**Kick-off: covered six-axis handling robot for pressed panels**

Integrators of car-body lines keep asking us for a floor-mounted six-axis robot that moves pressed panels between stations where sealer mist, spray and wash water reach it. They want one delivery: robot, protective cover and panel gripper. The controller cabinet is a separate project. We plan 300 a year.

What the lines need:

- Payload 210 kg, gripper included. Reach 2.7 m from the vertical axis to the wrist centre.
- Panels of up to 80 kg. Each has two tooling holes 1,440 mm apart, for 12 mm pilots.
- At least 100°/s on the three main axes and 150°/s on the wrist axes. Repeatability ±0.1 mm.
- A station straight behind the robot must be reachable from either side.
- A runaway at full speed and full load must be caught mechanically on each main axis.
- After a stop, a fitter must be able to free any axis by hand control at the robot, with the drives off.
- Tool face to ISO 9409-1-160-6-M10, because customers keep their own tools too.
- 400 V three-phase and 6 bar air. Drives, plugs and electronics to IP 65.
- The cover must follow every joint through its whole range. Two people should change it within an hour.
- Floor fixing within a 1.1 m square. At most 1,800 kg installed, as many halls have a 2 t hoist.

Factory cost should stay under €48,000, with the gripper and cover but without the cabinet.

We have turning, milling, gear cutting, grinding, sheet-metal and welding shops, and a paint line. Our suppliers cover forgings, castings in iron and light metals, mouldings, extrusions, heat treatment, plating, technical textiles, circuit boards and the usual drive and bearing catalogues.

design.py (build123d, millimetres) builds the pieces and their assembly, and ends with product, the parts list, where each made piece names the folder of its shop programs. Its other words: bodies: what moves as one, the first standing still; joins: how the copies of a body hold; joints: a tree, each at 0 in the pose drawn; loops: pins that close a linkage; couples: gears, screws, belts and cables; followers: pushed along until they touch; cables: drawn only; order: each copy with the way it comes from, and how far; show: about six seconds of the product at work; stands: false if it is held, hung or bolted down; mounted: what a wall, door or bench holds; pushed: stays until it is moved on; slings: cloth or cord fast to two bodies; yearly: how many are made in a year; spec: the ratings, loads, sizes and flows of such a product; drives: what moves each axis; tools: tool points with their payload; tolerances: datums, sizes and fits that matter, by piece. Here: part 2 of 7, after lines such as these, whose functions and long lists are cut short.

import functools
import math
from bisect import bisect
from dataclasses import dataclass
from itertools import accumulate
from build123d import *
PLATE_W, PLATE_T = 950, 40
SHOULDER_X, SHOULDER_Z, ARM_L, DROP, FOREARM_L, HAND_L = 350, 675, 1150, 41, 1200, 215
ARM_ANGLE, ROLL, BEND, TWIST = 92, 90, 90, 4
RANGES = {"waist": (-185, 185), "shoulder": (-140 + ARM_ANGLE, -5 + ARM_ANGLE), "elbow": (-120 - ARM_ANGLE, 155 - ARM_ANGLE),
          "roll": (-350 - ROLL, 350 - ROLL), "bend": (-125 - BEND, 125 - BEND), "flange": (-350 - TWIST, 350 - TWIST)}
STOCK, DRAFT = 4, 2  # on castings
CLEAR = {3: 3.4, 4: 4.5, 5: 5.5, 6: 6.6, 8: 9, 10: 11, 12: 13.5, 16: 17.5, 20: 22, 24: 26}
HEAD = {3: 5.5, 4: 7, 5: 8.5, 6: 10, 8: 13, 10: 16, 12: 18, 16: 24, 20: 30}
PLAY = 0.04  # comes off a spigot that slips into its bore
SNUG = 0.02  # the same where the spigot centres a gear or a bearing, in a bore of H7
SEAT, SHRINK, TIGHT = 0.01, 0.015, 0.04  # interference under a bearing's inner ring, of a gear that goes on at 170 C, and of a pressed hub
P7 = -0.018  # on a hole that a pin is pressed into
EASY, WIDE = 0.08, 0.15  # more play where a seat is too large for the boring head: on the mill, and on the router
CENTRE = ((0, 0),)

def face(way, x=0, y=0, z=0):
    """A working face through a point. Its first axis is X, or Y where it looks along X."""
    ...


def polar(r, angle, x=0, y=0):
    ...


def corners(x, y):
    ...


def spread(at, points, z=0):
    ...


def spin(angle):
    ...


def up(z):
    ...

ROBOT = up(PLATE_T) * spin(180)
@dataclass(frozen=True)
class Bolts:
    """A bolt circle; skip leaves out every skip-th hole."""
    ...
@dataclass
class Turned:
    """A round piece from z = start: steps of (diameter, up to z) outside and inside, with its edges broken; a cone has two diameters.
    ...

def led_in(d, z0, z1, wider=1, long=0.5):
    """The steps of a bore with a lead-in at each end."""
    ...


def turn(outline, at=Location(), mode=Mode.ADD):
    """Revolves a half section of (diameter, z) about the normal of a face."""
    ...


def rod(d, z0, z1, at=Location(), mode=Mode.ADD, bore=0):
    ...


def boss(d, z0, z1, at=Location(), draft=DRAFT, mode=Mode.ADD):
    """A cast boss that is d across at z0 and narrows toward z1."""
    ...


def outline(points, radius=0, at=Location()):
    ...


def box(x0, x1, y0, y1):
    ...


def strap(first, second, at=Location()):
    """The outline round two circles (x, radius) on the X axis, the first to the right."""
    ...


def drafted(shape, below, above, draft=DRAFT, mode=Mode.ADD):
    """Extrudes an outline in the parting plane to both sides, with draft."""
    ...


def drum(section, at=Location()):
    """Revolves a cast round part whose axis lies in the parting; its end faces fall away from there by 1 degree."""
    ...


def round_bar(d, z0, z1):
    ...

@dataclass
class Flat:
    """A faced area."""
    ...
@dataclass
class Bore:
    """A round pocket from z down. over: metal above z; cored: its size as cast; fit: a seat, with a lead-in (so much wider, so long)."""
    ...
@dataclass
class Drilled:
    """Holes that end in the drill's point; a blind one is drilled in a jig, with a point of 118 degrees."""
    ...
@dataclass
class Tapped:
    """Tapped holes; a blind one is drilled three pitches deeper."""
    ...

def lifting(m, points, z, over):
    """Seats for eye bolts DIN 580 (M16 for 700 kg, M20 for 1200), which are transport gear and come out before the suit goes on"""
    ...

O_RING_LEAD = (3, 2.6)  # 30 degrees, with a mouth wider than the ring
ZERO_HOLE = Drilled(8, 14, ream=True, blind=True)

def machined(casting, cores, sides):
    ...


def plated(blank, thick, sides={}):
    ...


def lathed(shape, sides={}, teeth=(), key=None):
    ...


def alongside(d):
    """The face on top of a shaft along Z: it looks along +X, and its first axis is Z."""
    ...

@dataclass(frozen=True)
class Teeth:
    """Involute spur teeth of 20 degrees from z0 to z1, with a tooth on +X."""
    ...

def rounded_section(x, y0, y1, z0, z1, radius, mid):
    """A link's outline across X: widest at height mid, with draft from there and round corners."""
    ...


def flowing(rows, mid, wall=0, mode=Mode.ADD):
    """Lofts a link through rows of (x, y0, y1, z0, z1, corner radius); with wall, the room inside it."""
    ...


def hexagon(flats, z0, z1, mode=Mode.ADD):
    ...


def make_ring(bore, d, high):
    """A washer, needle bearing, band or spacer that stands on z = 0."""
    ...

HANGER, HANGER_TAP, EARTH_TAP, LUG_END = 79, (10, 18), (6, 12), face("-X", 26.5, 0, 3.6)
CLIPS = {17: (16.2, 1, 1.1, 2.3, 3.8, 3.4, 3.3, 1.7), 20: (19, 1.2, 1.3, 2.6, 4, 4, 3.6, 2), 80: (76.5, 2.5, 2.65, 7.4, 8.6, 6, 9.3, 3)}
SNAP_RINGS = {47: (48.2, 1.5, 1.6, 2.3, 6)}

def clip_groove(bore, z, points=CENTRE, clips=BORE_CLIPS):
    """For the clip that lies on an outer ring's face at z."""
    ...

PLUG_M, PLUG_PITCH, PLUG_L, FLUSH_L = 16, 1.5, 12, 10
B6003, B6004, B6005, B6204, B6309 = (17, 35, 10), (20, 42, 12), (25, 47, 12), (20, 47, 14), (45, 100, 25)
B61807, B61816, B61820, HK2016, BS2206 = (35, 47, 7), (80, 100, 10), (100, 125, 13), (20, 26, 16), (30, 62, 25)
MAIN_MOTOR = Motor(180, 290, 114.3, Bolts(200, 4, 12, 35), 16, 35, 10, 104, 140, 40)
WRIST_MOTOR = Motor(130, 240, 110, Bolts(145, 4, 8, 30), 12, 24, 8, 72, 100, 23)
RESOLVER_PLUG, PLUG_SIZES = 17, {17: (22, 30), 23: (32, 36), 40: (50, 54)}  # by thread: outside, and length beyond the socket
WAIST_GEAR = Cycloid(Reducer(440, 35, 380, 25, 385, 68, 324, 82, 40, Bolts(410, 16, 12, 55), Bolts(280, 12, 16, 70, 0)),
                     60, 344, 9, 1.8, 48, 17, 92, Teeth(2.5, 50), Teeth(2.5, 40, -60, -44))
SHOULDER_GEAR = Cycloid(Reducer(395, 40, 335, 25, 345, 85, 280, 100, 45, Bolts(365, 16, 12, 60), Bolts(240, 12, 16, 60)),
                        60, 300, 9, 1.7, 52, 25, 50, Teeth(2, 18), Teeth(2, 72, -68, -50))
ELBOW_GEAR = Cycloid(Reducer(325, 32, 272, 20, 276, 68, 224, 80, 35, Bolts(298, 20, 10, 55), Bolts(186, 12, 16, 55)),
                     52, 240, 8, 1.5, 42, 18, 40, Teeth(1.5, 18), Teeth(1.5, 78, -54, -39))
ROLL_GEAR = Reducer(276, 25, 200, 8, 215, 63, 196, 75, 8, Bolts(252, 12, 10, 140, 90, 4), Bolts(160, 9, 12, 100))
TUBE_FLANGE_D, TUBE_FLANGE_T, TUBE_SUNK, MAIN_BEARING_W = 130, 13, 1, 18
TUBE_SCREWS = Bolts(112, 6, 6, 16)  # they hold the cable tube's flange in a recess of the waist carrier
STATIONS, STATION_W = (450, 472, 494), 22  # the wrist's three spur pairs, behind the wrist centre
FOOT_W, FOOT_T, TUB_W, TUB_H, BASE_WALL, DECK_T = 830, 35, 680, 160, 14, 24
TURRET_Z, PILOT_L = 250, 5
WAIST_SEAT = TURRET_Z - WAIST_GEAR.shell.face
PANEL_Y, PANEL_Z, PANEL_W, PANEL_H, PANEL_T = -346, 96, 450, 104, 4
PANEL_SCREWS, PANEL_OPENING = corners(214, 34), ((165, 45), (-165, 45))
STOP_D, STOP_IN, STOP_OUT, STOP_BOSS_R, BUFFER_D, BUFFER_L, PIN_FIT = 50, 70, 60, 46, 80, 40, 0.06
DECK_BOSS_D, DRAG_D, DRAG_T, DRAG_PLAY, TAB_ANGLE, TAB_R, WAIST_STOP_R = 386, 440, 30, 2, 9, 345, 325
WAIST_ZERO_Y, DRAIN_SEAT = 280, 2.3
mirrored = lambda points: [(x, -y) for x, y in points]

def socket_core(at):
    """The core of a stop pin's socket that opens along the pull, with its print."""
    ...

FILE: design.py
def drag_ring_blank():
    """The tab's flanks point at the axis, so that they stand square to the crush tubes half way through the stroke."""
    with BuildSketch() as blank:
        Circle(DRAG_D / 2)
        add(outline([(0, 0), polar(TAB_R, 180 - TAB_ANGLE), polar(TAB_R, 180 + TAB_ANGLE)], 5))
        fillet(blank.vertices().filter_by_position(Axis.X, -DRAG_D / 2, 0), 3)
        Circle(DECK_BOSS_D / 2 + DRAG_PLAY, mode=Mode.SUBTRACT)
    return blank.sketch


def make_drag_ring():
    return plated(drag_ring_blank(), DRAG_T)


# ---------------------------------------------------------------- connector panel
# Heavy-duty housings 24B for the main motors and 10B for the wrist's: their places, and their lengths over flange, screws and cut-out.
POWER_SOCKETS = {"24B": (Pos(-135, 0), 140, 130, 112), "10B": (Pos(-37, 0) * spin(90), 93, 83, 65)}
POWER_W, POWER_SCREWS_W, POWER_CUT_W = 43, 32, 35
POWER_SCREWS = [tuple(p.position)[:2] for at, _, screws, _ in POWER_SOCKETS.values() for p in spread(at, corners(screws / 2, POWER_SCREWS_W / 2))]
SOCKET_XS, SOCKET_M, SOCKET_PITCH = [(38, 20), (4, 20), (4, -20), (38, -20)], 20, 1.5  # data, user cable, air, breather
BOARD_X, BOARD_W, BOARD_H, BOARD_T, BOARD_HOLES = 120, 120, 60, 1.6, corners(55, 25)
BUTTON_Y = 17
ENABLE, BUTTONS, LAMP = (-40, BUTTON_Y), [(13 * k - 22, BUTTON_Y) for k in range(6)], (55, 6)
GUARD_T, GUARD_SLOT, GUARD_W, GUARD_SCREWS = 6, 15, 24, [(-28, 1), (28, 1)]  # the buttons lie sunk in its slot
RESOLVER_PLUGS, DATA_PLUG = [(16.5 * k - 41.25, -24) for k in range(6)], (-40, 24)
BOARD_GAPS = (10, 40)
shifted = lambda points, x: [(x + u, v) for u, v in points]
PANEL_SIDES = {"front": (up(PANEL_T), [Tapped(4, PANEL_T, POWER_SCREWS, through=True), Tapped(5, PANEL_T, shifted(GUARD_SCREWS, BOARD_X), through=True),
                                       Tapped(3, PANEL_T, shifted(BOARD_HOLES, BOARD_X), through=True), Drilled(3, PANEL_T, shifted([LAMP], BOARD_X), ream=True),
                                       Tapped(SOCKET_M, PANEL_T, SOCKET_XS, through=True, pitch=SOCKET_PITCH)])}


def panel_blank():
    with BuildSketch() as blank:
        Rectangle(PANEL_W, PANEL_H)
        chamfer(blank.vertices(), 18)  # to draw out past the foot bolts
        fillet(blank.vertices(), 6)
        for at, *_, long in POWER_SOCKETS.values():
            with Locations(at):
                RectangleRounded(long, POWER_CUT_W, 3, mode=Mode.SUBTRACT)
        with Locations(PANEL_SCREWS):
            Circle(CLEAR[6] / 2, mode=Mode.SUBTRACT)
        with Locations(shifted([ENABLE, *BUTTONS], BOARD_X)):
            Circle(3.5, mode=Mode.SUBTRACT)
    return blank.sketch


def guard_blank():
    (x0, y0), (x1, _) = GUARD_SCREWS
    with BuildSketch() as blank:
        add(outline(box(x0 - 9, x1 + 9, y0 - 8, BUTTON_Y), 6))
        with Locations(((ENABLE[0] + BUTTONS[-1][0]) / 2, BUTTON_Y)):
            SlotCenterToCenter(BUTTONS[-1][0] - ENABLE[0], GUARD_W)
            SlotCenterToCenter(BUTTONS[-1][0] - ENABLE[0], GUARD_SLOT, mode=Mode.SUBTRACT)
        with Locations(GUARD_SCREWS):
            Circle(CLEAR[5] / 2, mode=Mode.SUBTRACT)
    return blank.sketch


def make_button_guard():
    return plated(guard_blank(), GUARD_T)


def make_connector_panel():
    return plated(panel_blank(), PANEL_T, PANEL_SIDES)


def make_power_socket(size):
    _, flange, screws, long = POWER_SOCKETS[size]
    with BuildPart() as socket:
        extrude(outline(corners(flange / 2, POWER_W / 2), 4), 4)
        extrude(outline(corners(long / 2 + 4, POWER_W / 2 - 1), 5), 28)
        extrude(outline(corners(long / 2 - 1, POWER_CUT_W / 2 - 1), 3), -16)
        extrude(outline(corners(long / 2, POWER_CUT_W / 2), 3, up(28)), -14, mode=Mode.SUBTRACT)
        rod(CLEAR[4], 0, 4, spread(Location(), corners(screws / 2, POWER_SCREWS_W / 2)), Mode.SUBTRACT)
    return socket.part


@functools.cache
def make_panel_socket():
    with BuildPart() as socket:
        Turned(-12, [(SOCKET_M, 0), (24, 26)], [(0, 10), (18, 26)]).build()
        hexagon(26, 0, 6)
    return socket.part


def make_breather():
    with BuildPart() as breather:
        Turned(-6, [(SOCKET_M, 0), (22, 9)], [(12, 3), (0, 9)]).build()
        hexagon(24, 3, 6)
    return breather.part


@functools.cache
def make_button_boot():
    """Its plunger stands just over the button, which is 5 high."""
    tip = 5.2 - BOARD_GAPS[0] - PANEL_T
    with BuildPart() as boot:
        turn([(0, tip), (3, tip), (3, 2), (5, 2), (5, -PANEL_T), (7.4, -PANEL_T), (7.4, 0), (11, 0), (11, 1), (7.4, 1), (6.6, 3), (0, 3)])
    return boot.part


def make_light_pipe():
    with BuildPart() as pipe:
        Turned(-12, [(2.8, -PANEL_T), (3 + TIGHT, 0), (4, 1)], edge=0).build()
    return pipe.part


def make_board():
    with BuildPart() as board:
        with BuildSketch():
            RectangleRounded(BOARD_W, BOARD_H, 3)
            with Locations(BOARD_HOLES):
                Circle(1.6, mode=Mode.SUBTRACT)
        extrude(amount=BOARD_T)
    return board.part


@functools.cache
def make_standoff(high):
    with BuildPart() as standoff:
        hexagon(5.5, 0, high)
        rod(3, -6, 0)
        rod(3, high - 6, high, mode=Mode.SUBTRACT)
    return standoff.part


# ---------------------------------------------------------------- turret and waist drive
DRUM_D, DRUM_FLANGE_D, OIL_ROOM_D, ROOF_Z, SEAL_Z = 480, 516, 372, 370, 392
CENTRE_SMALL, CENTRE_LARGE, WAIST_TEETH = Teeth(2.5, WAIST_GEAR.sun.count, 2, 18), Teeth(3, 94, 40, 64, 0.08), Teeth(3, 22, 122, 150, 0.08)
WAIST_MOTOR_X, WAIST_MOTOR_Z = -CENTRE_LARGE.pitch_r - WAIST_TEETH.pitch_r, 480
TOWER_R, TOWER_Y, SHOULDER_MOTOR_Y = 205, -70, 85
# The balancer's pull puts 13 kN m on the bracket's ten screws of class 12.9, which hold 20 kN m by friction; the pins only locate it.
BRACKET_Y, BRACKET_T, BRACKET_BOLTS = -268, 40, [(58 * k - 136, z) for k in range(5) for z in (304, 362)]
BRACKET_PINS, BRACKET_PIN_D, BRACKET_PIN_IN = [(-107, 333), (67, 333)], 20, 30
STOP_R, STOP_ANGLE, OVERTRAVEL = 245, 50, 16
SHOULDER_BUFFERS = [polar(STOP_R, ARM_ANGLE - end + STOP_ANGLE + over) for end, over in zip(RANGES["shoulder"], (OVERTRAVEL, -OVERTRAVEL))]
STAY_ANGLES, STAY_HOLES = (20, 110, 200, 290), [(241, 14), (241, -14)]
STAY_BOLTS = mirrored([tuple(p.position)[:2] for angle in STAY_ANGLES for p in spread(spin(angle), STAY_HOLES)])
WAIST_PLUG, SHOULDER_PLUGS = [(-40, 150)], [(0, 145), (0, -145)]
PLUG_Z, SHOULDER_PLUG_Y = 384, 50
ON_WAIST, ON_TOWER = face("-Z", z=TURRET_Z), face("-Y", SHOULDER_X, TOWER_Y, SHOULDER_Z)
ON_TOWER_BACK = face("+Y", SHOULDER_X, 0, SHOULDER_Z)
# The neck between drum and tower is a closed box; its core stands in a window in each side. At full reach it bears 75 MPa, and 125 with the waist's peak torque.
TURRET_NECK, NECK_NEAR, NECK_FAR, NECK_WALL = [(50, 350), (215, 275), (490, 530), (350, 675), (165, 745)], 60, 66, 16
NECK_ROOM, NECK_WINDOW, NECK_WINDOW_D = [(88, 397), (225, 397), (252, 345), (392, 468), (290, 468), (205, 518), (122, 518)], (165, 460), 56
# The whole arm is lifted, folded, by three eye bolts: on the bracket's pad, on a lug across from it, and on the tower.
DRUM_EYES, DRUM_EYE_Z, TOWER_EYE, TOWER_EYE_Z = [(-49, -238), (-105, 250)], 386, (425, 26), 900
ON_RIM = [ON_TOWER * spin(angle) * face("+X", TOWER_R + 1.5, 0, -25) for angle in (0, 112.5)]  # for the zero hole and the harness clamp


def cast_turret():
    axis, flat = face("-Y", SHOULDER_X, 0, SHOULDER_Z), face("-Y")
    with BuildPart() as casting:
        drafted(outline(TURRET_NECK, 12, flat), NECK_NEAR, NECK_FAR)
        drum([(0, TURRET_Z - 5.9), (DRUM_FLANGE_D, TURRET_Z - 5.9), (DRUM_FLANGE_D, 274), (DRUM_D + 8, 283), (DRUM_D, 290),
              (DRUM_D - 10, 370), (DRUM_D - 22, 384), (DRUM_D - 50, SEAL_Z + 3), (0, SEAL_Z + 3)])
        fillet([e for e in casting.edges(Select.NEW) if abs(e.center().Y) > NECK_NEAR - 5 and e.center().Z > 290], 12)
        turn([(0, 296), (130, 300), (150, 312), (150, WAIST_MOTOR_Z - 20), (0, WAIST_MOTOR_Z - 20)], Pos(WAIST_MOTOR_X, 0))
        drafted(outline(box(WAIST_MOTOR_X - 97, WAIST_MOTOR_X + 97, WAIST_MOTOR_Z - 28, WAIST_MOTOR_Z + 6), 8, flat), 95, 95)
        extrude(outline(box(-172, 132, 270, 396), 20, flat), STOCK - BRACKET_Y, taper=1.5)
        drafted(outline([(200, TURRET_Z - 5), (WAIST_STOP_R, TURRET_Z - 5), (WAIST_STOP_R, 330), (250, 372), (200, 372)], 8, flat), 36, 36, 1.2)
        drum(round_bar(2 * STOP_BOSS_R, TURRET_Z - 6, TURRET_Z + STOP_IN + 16), Pos(WAIST_STOP_R, 0))
        extrude(-outline(box(-24, 24, TURRET_Z + 2, 282), 8, flat), WAIST_ZERO_Y + 16, taper=1.1)
        (x, y), z = DRUM_EYES[1], DRUM_EYE_Z + 8
        extrude(-outline(box(x - 34, x + 34, z - 70, z), 12, flat), y + 28, taper=1.1)
        (x, y), z = TOWER_EYE, TOWER_EYE_Z + STOCK
        drafted(outline(box(x - 29, x + 29, z - 80, z), 6, flat), y + 27, 10)
        boss(2 * TOWER_R + 6, 0, STOCK - TOWER_Y, axis)
        turn([(0, 0), (2 * TOWER_R + 6, 0), (2 * TOWER_R + 4, -22), (2 * TOWER_R - 20, -36), (320, -52), (268, -62), (264, -SHOULDER_MOTOR_Y - STOCK), (0, -SHOULDER_MOTOR_Y - STOCK)], axis)
        for angle in (math.degrees(math.atan2(y, x)) for x, y in SHOULDER_BUFFERS):
            drafted(strap((STOP_R, STOP_BOSS_R + 1), (TOWER_R - 30, STOP_BOSS_R + 1.5), axis * spin(angle)), 12, STOCK - TOWER_Y, 1.2)
    return casting.part


def turret_cores():
    with BuildPart() as waist:
        drum([(0, 180), (OIL_ROOM_D, 180), (OIL_ROOM_D, 282), (DRUM_D - 50, 300), (DRUM_D - 54, ROOF_Z - 10), (DRUM_D - 74, ROOF_Z), (84, ROOF_Z + 2), (76, ROOF_Z + 6), (76, 440), (0, 440)])
        drum([(0, 316), (80, 316), (92, 326), (92, WAIST_MOTOR_Z + 50), (0, WAIST_MOTOR_Z + 50)], Pos(WAIST_MOTOR_X, 0))
        extrude(outline(box(-136, 96, 302, ROOF_Z), 14, face("-Y")), -BRACKET_Y - 56)
    with BuildPart() as shoulder:
        turn([(0, 130), (322, 130), (326, 70), (326, 38), (364, 28), (364, -10), (310, -22), (130, -50), (100, -60), (96, -130), (0, -130)], face("-Y", SHOULDER_X, 0, SHOULDER_Z))
    with BuildPart() as socket:
        drum(round_bar(STOP_D - 2 * STOCK, TURRET_Z - 70, TURRET_Z + STOP_IN - STOCK), Pos(WAIST_STOP_R, 0))
    with BuildPart() as neck:
        drafted(outline(NECK_ROOM, 8, face("-Y")), NECK_NEAR - NECK_WALL, NECK_FAR - NECK_WALL)
        drafted(face("-Y") * Pos(*NECK_WINDOW) * Face(Wire.make_circle(NECK_WINDOW_D / 2 + 2)), NECK_NEAR + 45, NECK_FAR + 45)
    return [waist.part, shoulder.part, socket.part, neck.part, *map(socket_core, spread(ON_TOWER, SHOULDER_BUFFERS))]


def motor_seat(motor, z, cored, deep):
    return [Bore(motor.pilot, motor.pilot_l + 1, z=z, cored=cored, fit=True), Tapped(motor.bolts.m, deep, motor.bolts.points, z)]


def plug_seats(points, z, deep, over=12):
    return [Bore(26, 0, points, z, over), Tapped(PLUG_M, deep, points, z, True, PLUG_PITCH)]


def case_seat(gear, cored, thread, more=0):
    return [Bore(gear.spigot_d + more, gear.spigot_l + 2, cored=cored, fit=True, lead=O_RING_LEAD), Tapped(gear.case.m, thread, gear.case.points)]


# The seats of the shoulder's reducer and motor centre its pinion. They are too large for the boring head, so both are ground in one holding
TURRET_SIDES = {
    "underside": (ON_WAIST, [Bore(DRUM_FLANGE_D + 4, 0, over=7, cored=OIL_ROOM_D), *case_seat(WAIST_GEAR.shell, OIL_ROOM_D, 23, WIDE), Tapped(8, 18, STAY_BOLTS),
                             Flat(DRUM_FLANGE_D / 2 - 6, WAIST_STOP_R + 50, -50, 50, over=7), Bore(STOP_D, STOP_IN, [(WAIST_STOP_R, 0)], fit=True)]),
    "top": (Location(), [Flat(WAIST_MOTOR_X - 98, WAIST_MOTOR_X + 98, -97, 97, WAIST_MOTOR_Z, 7),
                         Bore(124, 0, z=SEAL_Z, over=8, cored=76), Bore(100, 10, z=SEAL_Z, cored=76, fit=True), Bore(84, 14, z=SEAL_Z - 10, cored=76), *plug_seats(WAIST_PLUG, PLUG_Z, 20),
                         Bore(MAIN_MOTOR.pilot + EASY, MAIN_MOTOR.pilot_l + 1, [(WAIST_MOTOR_X, 0)], WAIST_MOTOR_Z, cored=92, fit=True),
                         Tapped(12, 28, shifted(MAIN_MOTOR.bolts.points, WAIST_MOTOR_X), WAIST_MOTOR_Z, through=True), *lifting(20, DRUM_EYES, DRUM_EYE_Z, 7)]),
    "tower top": (face("+Z", *TOWER_EYE, TOWER_EYE_Z), lifting(20, CENTRE, 0, STOCK + 1)),
    "reducer side": (ON_TOWER, [Flat(-272, 242, -212, 212), *case_seat(SHOULDER_GEAR.shell, 326, 23), Bore(332, 12, z=-27, cored=326), Bore(STOP_D, STOP_IN, SHOULDER_BUFFERS, fit=True)]),
    "bracket pad": (face("-Y", y=BRACKET_Y), [Flat(-170, 130, 272, 394), Tapped(20, 34, BRACKET_BOLTS),
                                               Drilled(BRACKET_PIN_D + P7, BRACKET_PIN_IN + 0.5, BRACKET_PINS, ream=True, blind=True)]),
    "motor side": (ON_TOWER_BACK, [Flat(-136, 136, -136, 136, SHOULDER_MOTOR_Y), *motor_seat(MAIN_MOTOR, SHOULDER_MOTOR_Y, 98, 22), *plug_seats(SHOULDER_PLUGS, SHOULDER_PLUG_Y, 32, SHOULDER_MOTOR_Y - SHOULDER_PLUG_Y)])}
TURRET_JIG = {"waist zero": (face("+Z", 0, WAIST_ZERO_Y, 278), [Drilled(ZERO_HOLE.d, 24, ream=True)]), "shoulder zero": (ON_RIM[0], [ZERO_HOLE]), "clamp": (ON_RIM[1], [Tapped(*HANGER_TAP)])}


def make_turret():
    return machined(cast_turret(), turret_cores(), TURRET_SIDES | TURRET_JIG)


CENTRE_GEAR_Z, CENTRE_GEAR_L, TUBE_TOP = 292, 66, 408
CIRCLIP_Z = CENTRE_GEAR_Z + CENTRE_GEAR_L
# The centre gear's bearings have C3 clearance; their turning outer rings are tight, and their standing inner rings slide on the tube.
# The tube is screwed to the carrier, clear of the base. A spigot centres it in the carrier's bore, and its O-ring keeps the oil from the screws.
TUBE_FOOT, TUBE_SPIGOT_L, TUBE_HEADS = WAIST_SEAT + TUBE_SUNK, 22, 6.5
TUBE_SEAT = TUBE_FOOT + TUBE_FLANGE_T
TUBE_RING_Z = TUBE_SEAT + 13
CABLE_TUBE = Turned(TUBE_FOOT, [(TUBE_FLANGE_D, TUBE_SEAT), (WAIST_GEAR.hollow - SNUG, TUBE_SEAT + TUBE_SPIGOT_L), (86, CENTRE_GEAR_Z), (B61816[0] - 0.02, TUBE_TOP)], [(66, TUBE_TOP)], 1,
                    grooves=[(87.2, TUBE_RING_Z - 2, TUBE_RING_Z + 2), (CLIPS[80][0], CIRCLIP_Z, CIRCLIP_Z + CLIPS[80][2])])
CABLE_TUBE_SIDES = {"flange": (face("-Z", z=TUBE_FOOT), [Bore(11, TUBE_HEADS, TUBE_SCREWS.points),
                                                         Drilled(CLEAR[TUBE_SCREWS.m], TUBE_FLANGE_T - TUBE_HEADS, TUBE_SCREWS.points, -TUBE_HEADS)])}
CENTRE_SEAT = B61816[1] - TIGHT / 2
CENTRE_GEAR = Turned(0, [(116, CENTRE_SMALL.z0), (CENTRE_SMALL.tip_d, CENTRE_SMALL.z1), (116, CENTRE_LARGE.z0), (CENTRE_LARGE.tip_d, CENTRE_LARGE.z1), (116, CENTRE_GEAR_L)],
                     [(CENTRE_SEAT, B61816[2]), (95, CENTRE_GEAR_L - B61816[2]), (CENTRE_SEAT, CENTRE_GEAR_L)], 0)
CENTRE_SPACER = Turned(B61816[2], [(86, CENTRE_GEAR_L - B61816[2])], [(B61816[0] + 0.1, CENTRE_GEAR_L - B61816[2])], 0.3)


def make_cable_tube():
    return lathed(CABLE_TUBE, CABLE_TUBE_SIDES)


def make_centre_gear():
    return lathed(CENTRE_GEAR, teeth=[CENTRE_SMALL, CENTRE_LARGE])


def make_centre_spacer():
    return lathed(CENTRE_SPACER)


def make_tube_grommet():
    with BuildPart() as grommet:
        turn([(64, 0), (79.4, 0), (79.4, -10), (88, -10), (88, 3), (84, 6), (70, 6), (64, 3)])
    return grommet.part


# Input pinions of the main axes, in their motors' frames: a keyed socket with a set screw, a shank and the teeth.
SOCKET_D, SOCKET_FROM, SOCKET_TO, SET_SCREW_L = 60, 6, 56, 10
SHOULDER_TEETH, ELBOW_TEETH = Teeth(2, SHOULDER_GEAR.sun.count, 85, 107, 0.1), Teeth(1.5, ELBOW_GEAR.sun.count, 254, 273, 0.1)
SEAL_LAND = (B61807[0] - SNUG, 212, 236)  # hardened and plunge-ground; it slides over a cone into the support bearing, and the elbow seal's lip runs at 232
PINION_SIDES = {"set screw": (alongside(SOCKET_D), [Tapped(8, 12, [(MAIN_MOTOR.key_z, 0)], through=True)])}


def input_pinion(teeth, *shank):
    return Turned(SOCKET_FROM, [(SOCKET_D, SOCKET_TO + 10), *shank, (teeth.tip_d, teeth.z1)], [(MAIN_MOTOR.shaft, SOCKET_TO), (0, teeth.z1)], 0.3,
                  recesses=[(43, SOCKET_TO - 6, SOCKET_TO)])


PINIONS = {"Waist": (input_pinion(WAIST_TEETH, (44, WAIST_TEETH.z0)), WAIST_TEETH), "Shoulder": (input_pinion(SHOULDER_TEETH, (30, SHOULDER_TEETH.z0)), SHOULDER_TEETH),
           "Elbow": (input_pinion(ELBOW_TEETH, (38, SEAL_LAND[1]), SEAL_LAND[::2], ((SEAL_LAND[0], 32), 240), (23, ELBOW_TEETH.z0)), ELBOW_TEETH)}


def make_input_pinion(axis):
    shape, teeth = PINIONS[axis]
    return lathed(shape, PINION_SIDES, [teeth], (MAIN_MOTOR.shaft, MAIN_MOTOR.key, SOCKET_FROM, SOCKET_TO - 6))


@functools.cache
def make_motor_plug(size):
    d, long = PLUG_SIZES[size]
    with BuildPart() as plug:
        Turned(-12, [(d, 6), (d - 4, long - 10), (d - 10, long)], [(size, 0), (0, long)], 1).build()
    return plug.part


# Shoulder and elbow each have a pin that meets one of two buffered pins, about a degree past the range.
# The elbow's own pin is of mild steel and bends at 90 to 130 kN, before the housing gives; with the buffer it takes the forearm's 1 kJ at full speed.
# The shoulder's pins bear its drive's peak torque, and the controller slows the arm before them. After a run into a stop, the pins are drawn by their threads and renewed.
PULLER = Tapped(16, 28)
STOP_PIN, WAIST_PIN = (Turned(-STOP_IN, [(STOP_D + PIN_FIT, out)], edge=1, end_hole=PULLER) for out in (STOP_OUT, TURRET_Z - TUB_H - 2))
ELBOW_PIN = Turned(-STOP_IN, [(STOP_D + PIN_FIT, 0), ((STOP_D + PIN_FIT, 40), 5), (40, STOP_OUT)], edge=1, end_hole=PULLER)


@functools.cache
def make_buffer():
    return make_ring(STOP_D - 1, BUFFER_D, BUFFER_L)


@functools.cache
def make_stop_pin():
    return lathed(STOP_PIN)


def make_elbow_stop_pin():
    return lathed(ELBOW_PIN)


def make_waist_stop_pin():
    return lathed(WAIST_PIN)


# ---------------------------------------------------------------- skirt hoop
HOOP_R, HOOP_D, HOOP_WALL, HOOP_Z, HOOP_GAP = 700, 20, 2, 400, 1
STAY_W, STAY_T, STAY_FROM, STAY_BEND, STAY_BEND_R = 50, 10, 226, 290, 12
STAY_RUN, STAY_RISE = HOOP_R - STAY_BEND, HOOP_Z - PLATE_T - TURRET_Z - STAY_BEND_R
STAY_SLOPE = math.degrees(math.atan2(STAY_RISE, STAY_RUN) + math.asin((STAY_BEND_R + STAY_T / 2) / math.hypot(STAY_RUN, STAY_RISE)))
STAY_LEG = math.sqrt(STAY_RUN ** 2 + STAY_RISE ** 2 - (STAY_BEND_R + STAY_T / 2) ** 2) - HOOP_D / 2 - 0.5


def make_hoop():
    """Its ends are butt-welded; the bead is left out."""
    with BuildPart() as hoop:
        Torus(HOOP_R, HOOP_D / 2)
        Torus(HOOP_R, HOOP_D / 2 - HOOP_WALL, mode=Mode.SUBTRACT)
        extrude(outline(box(0, 2 * HOOP_R, -HOOP_GAP / 2, HOOP_GAP / 2), 0, up(-HOOP_D)), 2 * HOOP_D, mode=Mode.SUBTRACT)
    return hoop.part


@functools.cache
def make_hoop_stay():
    """It lies under the turret's flange at z = 0 and rises to the hoop."""
    bend = lambda r, share: polar(r, share * STAY_SLOPE - 90, STAY_BEND, STAY_BEND_R)
    inner, outer = STAY_BEND_R, STAY_BEND_R + STAY_T
    with BuildPart() as stay:
        with BuildSketch(Plane.XZ):
            with BuildLine():
                Polyline(bend(inner, 0), (STAY_FROM, 0), (STAY_FROM, -STAY_T), bend(outer, 0))
                Polyline(bend(inner, 1), *[polar(STAY_LEG, STAY_SLOPE, *bend(r, 1)) for r in (inner, outer)], bend(outer, 1))
                for r in (inner, outer):
                    ThreePointArc(bend(r, 0), bend(r, 0.5), bend(r, 1))
            make_face()
        extrude(amount=STAY_W / 2, both=True)
        rod(CLEAR[8], -STAY_T, 0, spread(Location(), STAY_HOLES), Mode.SUBTRACT)
    return stay.part


# ---------------------------------------------------------------- lower arm
ELBOW_CASE_Y, ARM_MID, ARM_WALL = -185, 285, 15
FOOT_SEAT, HEAD_SEAT, ARM_PILOT = SHOULDER_GEAR.shell.face - TOWER_Y, ELBOW_GEAR.shell.face - ELBOW_CASE_Y, 6
FOOT_R, HEAD_R, FOOT_TOP, HEAD_TOP, FOOT_FLOOR, HEAD_FLOOR = 200, 160, 320, 368, FOOT_SEAT + 34, HEAD_SEAT + 29
#        along   front  rear  near  far  corner
SHANK = [(40, -186, 186, 180, 316, 34), (250, -160, 166, 188, 346, 46), (480, -130, 138, 206, 361, 54), (700, -114, 118, 234, 362, 50),
         (900, -116, 116, 264, 362, 44), (1130, -150, 150, 266, 358, 30)]
HOLLOW = [(130, -175, 178, 183, 330, 39), *SHANK[1:5], (1030, -131, 131, 268, 360, 36)]
WINDOWS, WINDOW_ZS, WINDOW_SLOPES, WINDOW_D, ARM_EARTH = (330, 760), (201, 251), (4, 9), 96, (420, 0, 192)
LUG_R, LUG_ANGLE, LUG_Z, PIN_D = 255, 99, -BRACKET_Y, 30
LUG, ARM_STOP = polar(LUG_R, LUG_ANGLE), polar(STOP_R, STOP_ANGLE)
ON_ARM_EYE = face("+Y", 490, 166, ARM_MID)  # on the rear edge, by the centre of mass
ELBOW_STOP_R, ELBOW_STOP_ANGLE, ELBOW_OVERTRAVEL = 205, 22, 18
ELBOW_BUFFERS = [polar(ELBOW_STOP_R, ELBOW_STOP_ANGLE - ARM_ANGLE - end + over, ARM_L) for end, over in zip(RANGES["elbow"], (ELBOW_OVERTRAVEL, -ELBOW_OVERTRAVEL))]


def dish(d, floor, top):
    """The hollow in which a carrier's screws lie."""
    return [(0, floor + 3), (d - 32, floor + 3), (d - 12, floor + 13), (d, top), (d - 4, top + 50), (0, top + 50)]


def cast_lower_arm():
    parting = up(ARM_MID)
    with BuildPart() as casting:
        flowing(SHANK, ARM_MID)
        for x, r, seat, top in ((0, FOOT_R, FOOT_SEAT, FOOT_TOP), (ARM_L, HEAD_R, HEAD_SEAT, HEAD_TOP + STOCK)):
            low = seat - ARM_PILOT - STOCK
            turn([(0, low), (2 * r - 20, low), (2 * r - 0.06 * (ARM_MID - low), low + 8), (2 * r, ARM_MID), (2 * r - 6, top - 4), (2 * r - 14, top), (0, top)], Pos(x, 0))
        drafted(strap((LUG_R, 46), (FOOT_R - 40, 85), parting * spin(LUG_ANGLE)), 35, 10)
        boss(66, ARM_MID, LUG_Z + BRACKET_T + 3, Pos(*LUG))
        drafted(strap((STOP_R, STOP_BOSS_R + 2), (FOOT_R - 30, STOP_BOSS_R + 2.5), parting * spin(STOP_ANGLE)), ARM_MID - FOOT_SEAT + ARM_PILOT + STOCK, 10, 1.2)
        low, top, d = HEAD_SEAT - ARM_PILOT - STOCK, HEAD_SEAT - ARM_PILOT + STOP_IN + 10, 2 * STOP_BOSS_R
        for x, y in ELBOW_BUFFERS:
            turn([(0, low), (d - 2, low), (d + 1, ARM_MID), (d - 3, top), (0, top)], Pos(x, y))
        boss(26, 14, 0, Pos(*ARM_EARTH))
        drum(round_bar(44, -40, 0), ON_ARM_EYE)
        turn(dish(2 * HEAD_R - 62, HEAD_FLOOR, HEAD_TOP + 10), Pos(ARM_L, 0), Mode.SUBTRACT)
    return casting.part


def lower_arm_cores():
    with BuildPart() as core:
        flowing(HOLLOW, ARM_MID, ARM_WALL)
        for x, r in ((0, FOOT_R), (ARM_L, HEAD_R)):
            rod(2 * r - 12, 0, 2 * ARM_MID, Pos(x, 0), Mode.SUBTRACT)
        for x, y in ELBOW_BUFFERS:
            extrude(outline(box(x - STOP_BOSS_R, ARM_L, *sorted((y - math.copysign(STOP_BOSS_R - 6, y), 3 * y))), 20), 2 * ARM_MID, mode=Mode.SUBTRACT)
        for x, z in zip(WINDOWS, WINDOW_ZS):
            boss(WINDOW_D + 2 * (ARM_MID + 15 - z) * math.tan(math.radians(DRAFT)), ARM_MID + 15, ARM_MID - 135, Pos(x, 0))
    with BuildPart() as foot:
        turn(dish(2 * FOOT_R - 44, FOOT_FLOOR, FOOT_TOP - 4))
    sockets = [*spread(face("-Z"), mirrored([ARM_STOP]), ARM_PILOT - FOOT_SEAT), *spread(face("-Z"), mirrored(ELBOW_BUFFERS), ARM_PILOT - HEAD_SEAT)]
    return [core.part, foot.part, *map(socket_core, sockets)]


def carrier_seat(gear, x, z):
    return [Bore(gear.carrier_d + WIDE, ARM_PILOT, [(x, 0)], ARM_PILOT - z, fit=True)]


def bolt_seats(bolts, x, z, deep):
    return [Bore(HEAD[bolts.m] + 4, 0, shifted(bolts.points, x), z, STOCK), Drilled(CLEAR[bolts.m], deep, shifted(bolts.points, x), z)]

ARM_SIDES = {
    "outer side": (Location(), [Flat(ARM_L - HEAD_R, ARM_L + HEAD_R, -HEAD_R, HEAD_R, HEAD_TOP, 7), *bolt_seats(SHOULDER_GEAR.shell.carrier, 0, FOOT_FLOOR, 46),
                                *bolt_seats(ELBOW_GEAR.shell.carrier, ARM_L, HEAD_FLOOR, 41), Bore(70, 0, [LUG], LUG_Z + BRACKET_T, STOCK)]),
    "reducer side": (face("-Z"), [Flat(-200, 208, -238, 200, ARM_PILOT - FOOT_SEAT), Flat(ARM_L - 242, ARM_L + HEAD_R, -HEAD_R, HEAD_R, ARM_PILOT - HEAD_SEAT),
                                  *carrier_seat(SHOULDER_GEAR.shell, 0, FOOT_SEAT), *carrier_seat(ELBOW_GEAR.shell, ARM_L, HEAD_SEAT),
                                  Bore(44, 0, mirrored([LUG]), -LUG_Z, 20), Bore(PIN_D, BRACKET_T + 0.5, mirrored([LUG]), -LUG_Z, fit=True),
                                  Bore(STOP_D, STOP_IN, mirrored([ARM_STOP]), ARM_PILOT - FOOT_SEAT, fit=True), Bore(STOP_D, STOP_IN, mirrored(ELBOW_BUFFERS), ARM_PILOT - HEAD_SEAT, fit=True),
                                  Tapped(*EARTH_TAP, [ARM_EARTH[:2]], -ARM_EARTH[2])])}
ARM_JIG = {"shoulder zero": (face("-Y", 0, 2 - FOOT_R, 190), [ZERO_HOLE]), "elbow zero": (face("+Y", ARM_L, HEAD_R, 300), [ZERO_HOLE]),
           "eye bolt": (ON_ARM_EYE, lifting(16, CENTRE, 0, 0)[1:])}


def make_lower_arm():
    return machined(cast_lower_arm(), lower_arm_cores(), ARM_SIDES | ARM_JIG)


# ---------------------------------------------------------------- nitrogen balancer
# It is filled to 40 bar with the arm upright. With the arm level it holds 82 bar, pulls 33 kN, and takes 8 kN m off the shoulder.
# A tenth of a litre of oil lies in the gas room and keeps seals and guide rings wet; the gauge is read at each service, and a burst plug guards the vessel.
# Each eye swings on a sealed spherical roller bearing (66 kN dynamic, 60 static), pressed in against a lip on the side of the bracket or arm, and greased through a nipple.
PIVOT, SPACER_T, EYE_BEARING_W = (-560, 530), 6.5, BS2206[2]
EYE_W, EYE_D, STUD_END, STUD_FROM, STUD_M, STUD_PITCH, NUT_T = 31, 88, 110, 47, 30, 2, 15
BALANCER_Y = BRACKET_Y - BRACKET_T - SPACER_T - EYE_BEARING_W / 2
FRONT_PIVOT = polar(LUG_R, ARM_ANGLE + LUG_ANGLE, SHOULDER_X, SHOULDER_Z)
BALANCER_L = math.dist(PIVOT, FRONT_PIVOT)
ON_PIVOT = ROBOT * face("-Y", PIVOT[0], BALANCER_Y, PIVOT[1]) * spin(math.degrees(math.atan2(FRONT_PIVOT[1] - PIVOT[1], FRONT_PIVOT[0] - PIVOT[0])))
BALANCER = ON_PIVOT * face("+X")  # Z along the rod, Y along the pins
BRACKET_SIDES = {"outer side": (up(BRACKET_T), [Drilled(PIN_D, BRACKET_T, [PIVOT], ream=True), Drilled(CLEAR[20], BRACKET_T, BRACKET_BOLTS),
                                                Drilled(BRACKET_PIN_D + P7, BRACKET_T, BRACKET_PINS, ream=True)])}
JACKET_D, JACKET_M, JACKET_BORE, LAND_D, LINER_D, LINER_BORE, ROD_D = 140, 125, 118, 120, 97, 85, 45
HEAD_FROM, JACKET_FROM, JACKET_L, LINER_IN, PISTON_L, ROD_L = 66, 78, 445, 44, 42, 463
VALVE_R, VENT_R, PIN_SHORT, PISTON_THREAD = 53, 28, 2.5, PISTON_L - 4
PORTS = [polar(VALVE_R, angle) for angle in (45, 135)]  # for the gauge and the burst plug
GUIDE_W, GUIDE_T, GUIDED, PISTON_GUIDE_Z, ROD_GUIDE_Z, WIPER_Z = 10, 1.5, 0.5, 26, 42, -8  # GUIDED: the play that the guide rings leave between the metals
LEAD_IN = (2.2, 3)  # 20 degrees, with a mouth wider than the seals
spanner_holes = lambda r: Drilled(8, 8, [(r, 0), (-r, 0)], blind=True)


def end_head(inside, **more):
    """Both heads screw into the jacket from z = 0 and carry the liner on a spigot."""
    return Turned(-12, [(JACKET_D - 1, 0), (JACKET_M, 25), (LAND_D - PLAY, LINER_IN), (LINER_BORE - PLAY, LINER_IN + 12)], inside, 1,
                  [(121, 0, 5), (115.2, 35, 39), (80.2, 48, 52)], **more)


HEAD_THREAD = (True, JACKET_M, 2, 25, 5)
REAR_HEAD = end_head([(STUD_M, 38), (33, LINER_IN + 12)], threads=[HEAD_THREAD, (False, STUD_M, STUD_PITCH, -12, 38)])
GLAND = end_head([(ROD_D + GUIDED, LINER_IN + 12)], threads=[HEAD_THREAD],
                 recesses=[(53, WIPER_Z, WIPER_Z + 5.2), (55, 30, 37.2), (ROD_D + 2 * GUIDE_T, ROD_GUIDE_Z, ROD_GUIDE_Z + GUIDE_W + 0.2)])
REAR_HEAD_SIDES = {"back": (face("-Z", z=-12), [Drilled(5, 12 + LINER_IN + 12, [(0, VENT_R)]), Drilled(5, 12 + LINER_IN, mirrored([(0, VALVE_R), *PORTS])),
                                                Tapped(8, 10, [(0, -VALVE_R)], pitch=1), Tapped(10, 10, mirrored(PORTS), pitch=1)])}
HEAD_SIDES, PISTON_SIDES = {"outer face": (face("-Z", z=-12), [spanner_holes(50)])}, {"back": (face("-Z"), [spanner_holes(25)])}
JACKET = Turned(0, [(JACKET_D, JACKET_L)], [(JACKET_M, 30), *led_in(LAND_D, 30, JACKET_L - 30, *LEAD_IN)[:1], (LAND_D, 48), (JACKET_BORE, JACKET_L - 48),
                                            *led_in(LAND_D, 30, JACKET_L - 30, *LEAD_IN)[1:], (JACKET_M, JACKET_L)],
                recesses=[(126, 25, 30), (126, JACKET_L - 30, JACKET_L - 25)], threads=[(False, JACKET_M, 2, 0, 25), (False, JACKET_M, 2, JACKET_L, JACKET_L - 25)])
LINER_L = JACKET_L - 2 * LINER_IN
LINER = Turned(0, [(LINER_D, LINER_L)], led_in(LINER_BORE, 0, LINER_L, *LEAD_IN))
LINER_SIDES = {"gas port": (alongside(LINER_D), [Drilled(8, LINER_D, [(LINER_L - 17, 0)])])}
# An O-ring on the rod's collar keeps the gas out of the piston's thread.
PISTON = Turned(0, [(LINER_BORE - GUIDED, PISTON_L)], [(STUD_M, PISTON_THREAD), (39.8, PISTON_L)], 0.5,
                [(70, 10, 20.2), (LINER_BORE - 2 * GUIDE_T, PISTON_GUIDE_Z, PISTON_GUIDE_Z + GUIDE_W + 0.2)], threads=[(False, STUD_M, STUD_PITCH, 0, PISTON_THREAD)])
PISTON_ROD = Turned(0, [(STUD_M, PISTON_THREAD + 0.2), (35, PISTON_L), (ROD_D, ROD_L - 5), ((ROD_D, 41.5), ROD_L)], (), 0.5, [(27, PISTON_THREAD - 5, PISTON_THREAD + 0.2)],
                    threads=[(True, STUD_M, STUD_PITCH, 0, PISTON_THREAD - 5)], end_hole=Tapped(STUD_M, 48, pitch=STUD_PITCH))
BALANCER_PIN = Turned(-8, [(42, 0), (PIN_D - 0.02, EYE_BEARING_W + SPACER_T + BRACKET_T - PIN_SHORT)], edge=1, end_hole=Tapped(12, 25))
PIN_SPACER = Turned(0, [(38, SPACER_T)], [(PIN_D + 0.2, SPACER_T)], 0.3)
EYE = Turned(-STUD_END, [(STUD_M, -STUD_FROM), ((STUD_M, EYE_D), -18), (EYE_D, 20), ((EYE_D, 40), EYE_D / 2)], edge=1,
             threads=[(True, STUD_M, STUD_PITCH, -STUD_END, -STUD_FROM - 3)], end_hole=Tapped(8, 12, pitch=1))
EYE_FLAT = Flat(-STUD_FROM, EYE_D / 2, -EYE_D / 2, EYE_D / 2, over=(EYE_D - EYE_W) / 2)
EYE_SIDES = {"lip side": (spin(180) * alongside(EYE_W), [EYE_FLAT]),
             "open side": (alongside(EYE_W), [EYE_FLAT, Bore(BS2206[1] + P7, (EYE_W + EYE_BEARING_W) / 2, fit=True), Bore(55, (EYE_W - EYE_BEARING_W) / 2 + 0.5, z=-(EYE_W + EYE_BEARING_W) / 2)])}
# The three fittings have parallel threads, and seal on bonded rings: bore, outside and thickness.
VALVE_SEAL, PORT_SEAL = (8.7, 14, 1), (10.7, 16, 1.5)


def bracket_blank():
    """The eye is cut back in front, where the balancer's lock nut swings past."""
    x, z = PIVOT
    return outline([(130, 274), (130, 394), (-420, 405), (x + 46, 440), (x + 46, z + 14), (x + 18, z + 46), (x - 48, z + 46), (x - 48, 284), (-240, 236), (-130, 236), (-20, 274)], 28)


def make_balancer_bracket():
    return plated(bracket_blank(), BRACKET_T, BRACKET_SIDES)


def make_rear_head():
    return lathed(REAR_HEAD, REAR_HEAD_SIDES | HEAD_SIDES)


def make_gland():
    return lathed(GLAND, HEAD_SIDES)


def make_jacket():
    return lathed(JACKET)


def make_liner():
    return lathed(LINER, LINER_SIDES)


def make_piston():
    return lathed(PISTON, PISTON_SIDES)


def make_piston_rod():
    return lathed(PISTON_ROD)


@functools.cache
def make_balancer_pin():
    return lathed(BALANCER_PIN)


@functools.cache
def make_pin_spacer():
    return lathed(PIN_SPACER)


@functools.cache
def make_balancer_eye():
    return lathed(EYE, EYE_SIDES)


GREASE_NIPPLE_D = 8  # thread, major diameter
GREASE_NIPPLE_DEEP = 5.5  # length of the thread
GREASE_NIPPLE_AF = 9  # hexagon, across flats
GREASE_NIPPLE_BODY = 3  # height of the hexagon
GREASE_NIPPLE_ANGLE = 0  # the head's lean from the thread's axis
GREASE_NIPPLE_Z = 3  # height at which the head's axis leaves the thread's
GREASE_NIPPLE_OUT = 0  # along the head's axis to its foot
GREASE_NIPPLE_HEAD = 6.5  # diameter of the head's bead, which the coupler grips


def make_grease_nipple_nipple():
    lean = math.radians(GREASE_NIPPLE_ANGLE)
    along = (math.sin(lean), 0, math.cos(lean))
    with BuildPart() as nipple:
        Cylinder(GREASE_NIPPLE_D / 2, GREASE_NIPPLE_DEEP, align=(Align.CENTER, Align.CENTER, Align.MAX))
        chamfer(nipple.edges().group_by(Axis.Z)[0], 0.6)
        with BuildSketch():
            RegularPolygon(GREASE_NIPPLE_AF / 2, 6, major_radius=False, rotation=30)  # a flat faces +x
        extrude(amount=GREASE_NIPPLE_BODY)
        with BuildSketch(Plane(origin=(0, 0, GREASE_NIPPLE_Z), x_dir=(along[2], 0, -along[0]), z_dir=(0, -1, 0))):  # half the head
            f = GREASE_NIPPLE_OUT
            Polygon((0, 0), (3, 0), (3, f), (2.45, f + 1.4), (2.45, f + 2.8), (GREASE_NIPPLE_HEAD / 2, f + 3.8), (GREASE_NIPPLE_HEAD / 2, f + 4.9), (1.6, f + 7.5), (0, f + 7.5), align=None)
        revolve(axis=Axis((0, 0, GREASE_NIPPLE_Z), along))
        with Locations(Plane(origin=(0, 0, GREASE_NIPPLE_Z), x_dir=(along[2], 0, -along[0]), z_dir=along).offset(GREASE_NIPPLE_OUT + 7.5)):
            Cylinder(1, 1, mode=Mode.SUBTRACT)
            with Locations((0, 0, -0.9)):
                Sphere(0.9)  # the ball that closes it
        with Locations((0, 0, -GREASE_NIPPLE_DEEP)):
            Cylinder(1.25, GREASE_NIPPLE_DEEP + GREASE_NIPPLE_Z, align=(Align.CENTER, Align.CENTER, Align.MIN), mode=Mode.SUBTRACT)
    return nipple.part


def make_filling_valve():
    with BuildPart() as valve:
        Turned(-9, [(8, 0), (9, 16)], edge=0).build()
        hexagon(14, 0, 6)
    return valve.part


def make_gas_gauge():
    with BuildPart() as gauge:
        Turned(-10, [(10, 10), (40, 34)], edge=1).build()
        hexagon(17, 0, 10)
    return gauge.part


def make_burst_plug():
    with BuildPart() as plug:
        rod(10, -10, 0)
        hexagon(17, 0, 8)
        rod(4, 2, 8, mode=Mode.SUBTRACT)
    return plug.part


# ---------------------------------------------------------------- elbow housing, forearm tube and drive shafts
WRIST_PINION, WRIST_WHEEL = Teeth(2, 24, 1, STATION_W - 1), Teeth(2, 64, 1, STATION_W - 3)
SHAFT_R, SHAFT_ANGLES = WRIST_PINION.pitch_r + WRIST_WHEEL.pitch_r, (90, 210, 330)
SHAFTS = [polar(SHAFT_R, angle) for angle in SHAFT_ANGLES]
ELBOW_REAR, ELBOW_FRONT, ELBOW_MOTOR_Y, ELBOW_WALL, OIL_FLOOR_Y = -155, 230, 125, 18, -124
TUBE_D, TUBE_BORE, TUBE_FLANGE, TUBE_BOLTS, FLANGE_T = 230, 214, 290, Bolts(264, 12, 12, 50), 22
# Elbow housing, forearm tube and fork are solution-treated and aged (T6). Their screws of class 12.9 go in two diameters or more, and bear on washers of 300 HV with 230 MPa.
FOREARM_WASHER, CASE_WASHER = (13, 24, 2.5), (10.5, 20, 2)
#          along  far  near  below above corner
HOUSING = [(-140, -122, 121, -152, 106, 36), (0, -122, 121, -162, 134, 56), (120, -122, 121, -166, 116, 76), (210, -128, 128, -171, 90, 112)]
# The drive shafts hang on backlash-free jaw couplings of size 19, whose 1.2 of axial float takes the forearm's 0.3 of growth when warm.
# A shaft's hub goes on through a close hole in the rear wall, and its set screw through a window in the housing's floor; the motor then plugs in with its own hub.
COUPLING_D, HUB_L, SPIDER_ROOM, JAW_GAP, JAW_ROOT_D, HUB_SCREW_Z = 40, 25, 16, 2, 25, 12
SEAL_DEEP, SUPPORT_DEEP, TUBE_PIN = 22, 11, [(0, TUBE_BOLTS.d / 2)]  # the pinion's support bearing lies behind the seal
ELBOW_EYES = [(-134, -128), (146, -136)], (113, 119)
RETRACTOR_Z, RETRACTOR_FEET, ON_ELBOW_HANGER = 146, [(x, y) for x in (-40, 120) for y in (45, -45)], face("-Z", -142, -60, -153)
ELBOW_STOP, ELBOW_PLUG, ELBOW_PLUG_Z = polar(ELBOW_STOP_R, ELBOW_STOP_ANGLE), [(0, -136)], 144
HATCH_D, ON_HATCH = 100, face("-Z", -92, 0, -120)
ON_ELBOW_CASE = face("-Y", y=ELBOW_CASE_Y)


def cast_elbow_housing():
    with BuildPart() as casting:
        flowing(HOUSING, 0)
        for x0, x1, half, low, high, corner in ((ELBOW_REAR - 6, -126, 153, -DROP - 113, 116, 16), (190, ELBOW_FRONT + 6, 154, -DROP - 148, 107, 140)):
            slab = drafted(outline(box(x0, x1, -200, 200)), 200, 200, 1, Mode.PRIVATE)
            add(slab & extrude(rounded_section(x0, -half, half, low, high, corner, 0), x1 - x0, dir=(1, 0, 0), mode=Mode.PRIVATE))
        drum([(0, 98), (262, 98), (298, 112), (300, 138), (340, 151), (340, 5.5 - ELBOW_CASE_Y), (0, 5.5 - ELBOW_CASE_Y)], face("-Y"))
        drum([(0, 90), (250, 90), (256, 118), (252, ELBOW_MOTOR_Y + 5), (0, ELBOW_MOTOR_Y + 5)], face("+Y"))
        drafted(outline(box(120, ELBOW_FRONT + 12, ELBOW_CASE_Y - 6, -60), 8), 8, ELBOW_STOP[1] + STOP_BOSS_R, 1.2)
        boss(48, 50, ELBOW_EYES[1][0] + 3, Pos(*ELBOW_EYES[0][0]))
        boss(34, 100, RETRACTOR_Z + 3, spread(Location(), RETRACTOR_FEET))
    return casting.part


def elbow_housing_cores():
    with BuildPart() as room:
        flowing([(-132, *HOUSING[0][1:]), *HOUSING[1:]], 0, ELBOW_WALL)
        rod(TUBE_D - 2 * STOCK, 200, ELBOW_FRONT + 8, face("+X", z=-DROP))
        drafted(outline(box(ELBOW_FRONT + 6, ELBOW_FRONT + 86, -120, 120), 0), DROP + 118, 80, 1)
        drum(round_bar(100, 90, 180), face("+Y"))
        boss(HATCH_D, 0, 100, ON_HATCH)
        rod(80, -OIL_FLOOR_Y - SEAL_DEEP - SUPPORT_DEEP - 4, -OIL_FLOOR_Y, face("-Y"), Mode.SUBTRACT)
    with BuildPart() as oil_room:
        drum([(0, -OIL_FLOOR_Y + 2), (250, -OIL_FLOOR_Y + 2), (262, -OIL_FLOOR_Y + 10), (262, 270), (0, 270)], face("-Y"))
    with BuildPart() as lug:  # the stop pin's socket and a pocket under it; their print drops to the parting
        x, z = ELBOW_STOP
        drafted(outline(box(x - 40, x + 40, ELBOW_CASE_Y - 70, ELBOW_CASE_Y + 20)), 4, z + 26)
        extrude(outline(box(0, 2 * x, ELBOW_CASE_Y - 3, 0), 0, up(-10)), 2 * z, mode=Mode.SUBTRACT)
        rod(STOP_D - 2 * STOCK, STOCK - STOP_IN, 10, ON_ELBOW_CASE * Pos(x, z))
        extrude(outline(box(x - 24, x + 24, 6, z - STOP_BOSS_R + 2), 10, ON_ELBOW_CASE * up(10)), -66)
    return [room.part, oil_room.part, lug.part]


def motor_screws(points):
    return [(x + u, y + v) for x, y in points for u, v in WRIST_MOTOR.bolts.points]


TURNED_SHAFTS = [(-y, -x) for x, y in SHAFTS]
ELBOW_SIDES = {
    "reducer side": (ON_ELBOW_CASE, [Flat(-172, 246, -172, 172, over=10), *case_seat(ELBOW_GEAR.shell, 262, 25), Bore(254, 0, z=ELBOW_CASE_Y - OIL_FLOOR_Y, over=5), Bore(269, 39, z=-22, cored=250),
                                     Bore(52, SEAL_DEEP, z=ELBOW_CASE_Y - OIL_FLOOR_Y, fit=True), Bore(B61807[1], SUPPORT_DEEP, z=ELBOW_CASE_Y - OIL_FLOOR_Y - SEAL_DEEP, fit=True),
                                     Bore(43, 8, z=ELBOW_CASE_Y - OIL_FLOOR_Y - SEAL_DEEP - SUPPORT_DEEP), Bore(STOP_D, STOP_IN, [ELBOW_STOP], fit=True),
                                     clip_groove(B61807[1], ELBOW_CASE_Y - OIL_FLOOR_Y - SEAL_DEEP - SUPPORT_DEEP + B61807[2], clips=SNAP_RINGS)]),
    "motor side": (face("+Y"), [Bore(250, 0, z=ELBOW_MOTOR_Y, over=8, cored=100), Bore(MAIN_MOTOR.pilot, MAIN_MOTOR.pilot_l + 1, z=ELBOW_MOTOR_Y, cored=100, fit=True),
                                Tapped(12, 34, MAIN_MOTOR.bolts.points, ELBOW_MOTOR_Y, through=True)]),
    "front": (face("+X", ELBOW_FRONT, z=-DROP), [Bore(320, 0, over=13, cored=TUBE_D - 2 * STOCK), Bore(TUBE_D, 10, cored=TUBE_D - 2 * STOCK, fit=True), Tapped(12, 28, TUBE_BOLTS.points),
                                                 Drilled(10 + P7, 13, TUBE_PIN, ream=True)]),
    "rear": (face("-X", ELBOW_REAR, z=-DROP) * spin(90), [Flat(-160, 116, -153, 153, over=22), Bore(WRIST_MOTOR.pilot + EASY, WRIST_MOTOR.pilot_l + 1, TURNED_SHAFTS, fit=True),
                                                         Bore(COUPLING_D + 3, 22, TURNED_SHAFTS, -WRIST_MOTOR.pilot_l - 1), Tapped(8, 32, motor_screws(TURNED_SHAFTS))]),
    "top": (Location(), [*plug_seats(ELBOW_PLUG, ELBOW_PLUG_Z, 18, 28), Bore(36, 0, RETRACTOR_FEET, RETRACTOR_Z, STOCK), Tapped(8, 20, RETRACTOR_FEET, RETRACTOR_Z),
                         *(hole for place, z in zip(*ELBOW_EYES) for hole in lifting(16, [place], z, 5))]),
    "bottom": (face("-Z"), plug_seats(mirrored(ELBOW_PLUG), ELBOW_PLUG_Z, 18, 28))}
ELBOW_JIG = {"zero hole": (face("-X", -170, -168), [ZERO_HOLE]), "clamp": (ON_ELBOW_HANGER * up(1), [Tapped(*HANGER_TAP)])}


def make_elbow_housing():
    return machined(cast_elbow_housing(), elbow_housing_cores(), ELBOW_SIDES | ELBOW_JIG)


def make_hatch_plug():
    """Its neck is widest inside, so the window's draft keeps it in."""
    with BuildPart() as plug:
        boss(HATCH_D + 0.5, 0, 44)
        rod(2 * HATCH_D, 0, 17, mode=Mode.SUBTRACT)
        rod(HATCH_D + 6, 41, 44)
        rod(HATCH_D - 12, 0, 41, mode=Mode.SUBTRACT)
    return plug.part


TUBE_U, WALL_U, CASE_LIP, CASE_LIP_D = FOREARM_L - ELBOW_FRONT, STATIONS[2] + STATION_W, 10, 268
TUBE_L, WALL_T = TUBE_U - WALL_U, 26
# Each drive shaft's bearing lies sunk in the wall, between a shoulder and a circlip, and holds its shaft both ways; the wall is that much thicker inside the tube
BEARING_SUNK = 6
SHAFT_SEAT = BEARING_SUNK + B6005[2]
TUBE_TURNED = [(TUBE_D - PLAY - EASY, -8), (TUBE_D - PLAY - EASY, 0), (TUBE_FLANGE, 0), (TUBE_FLANGE, FLANGE_T), (TUBE_D + 1, FLANGE_T), (TUBE_D + 1, TUBE_L - WALL_T),
               (ROLL_GEAR.flange_d, TUBE_L - WALL_T), (ROLL_GEAR.flange_d, TUBE_L - CASE_LIP), (CASE_LIP_D - PLAY - EASY, TUBE_L - CASE_LIP), (CASE_LIP_D - PLAY - EASY, TUBE_L)]
TUBE_SIDES = {"front": (up(TUBE_L), [Bore(B6005[1], SHAFT_SEAT, SHAFTS, fit=True), Bore(40, 8, SHAFTS, -SHAFT_SEAT, fit=True), Bore(31, 10, SHAFTS, -SHAFT_SEAT - 8),
                                     clip_groove(B6005[1], -BEARING_SUNK, SHAFTS),
                                     Bore(B6204[1], B6204[2], cored=30, fit=True), Bore(40, 8, z=-B6204[2], cored=30, fit=True), Drilled(CLEAR[10], WALL_T + 1, ROLL_GEAR.case.points)]),
              "rear": (face("-Z"), [Drilled(CLEAR[12], FLANGE_T + 1, TUBE_BOLTS.points), Drilled(10, FLANGE_T + 2, mirrored(TUBE_PIN), ream=True),
                                    Drilled(18, FLANGE_T + 1, mirrored(ROLL_GEAR.case.points))])}  # the gear case's screws and their driver pass these


def cast_forearm_tube():
    front = TUBE_L - WALL_T
    with BuildPart() as casting:
        drum([(0, -12), (TUBE_D + 6, -12), (TUBE_D + 14, 0), (TUBE_D + 14, FLANGE_T + 2), (TUBE_D, FLANGE_T + 9), (TUBE_D, front - 9), (TUBE_D + 14, front - 2), (TUBE_D, front + 8), (0, front + 8)])
        drum(round_bar(TUBE_FLANGE + 6, -4.5, FLANGE_T + 4.5))
        drum(round_bar(ROLL_GEAR.flange_d + 6, front - 4.5, TUBE_L + 4.5))
    return casting.part


def forearm_tube_cores():
    front = TUBE_L - WALL_T - BEARING_SUNK
    with BuildPart() as core:
        drum([(0, -80), (TUBE_BORE, -80), (TUBE_BORE, front - 6), (TUBE_BORE - 8, front - 1), (30, front), (30, TUBE_L + 50), (0, TUBE_L + 50)])
    return [core.part]
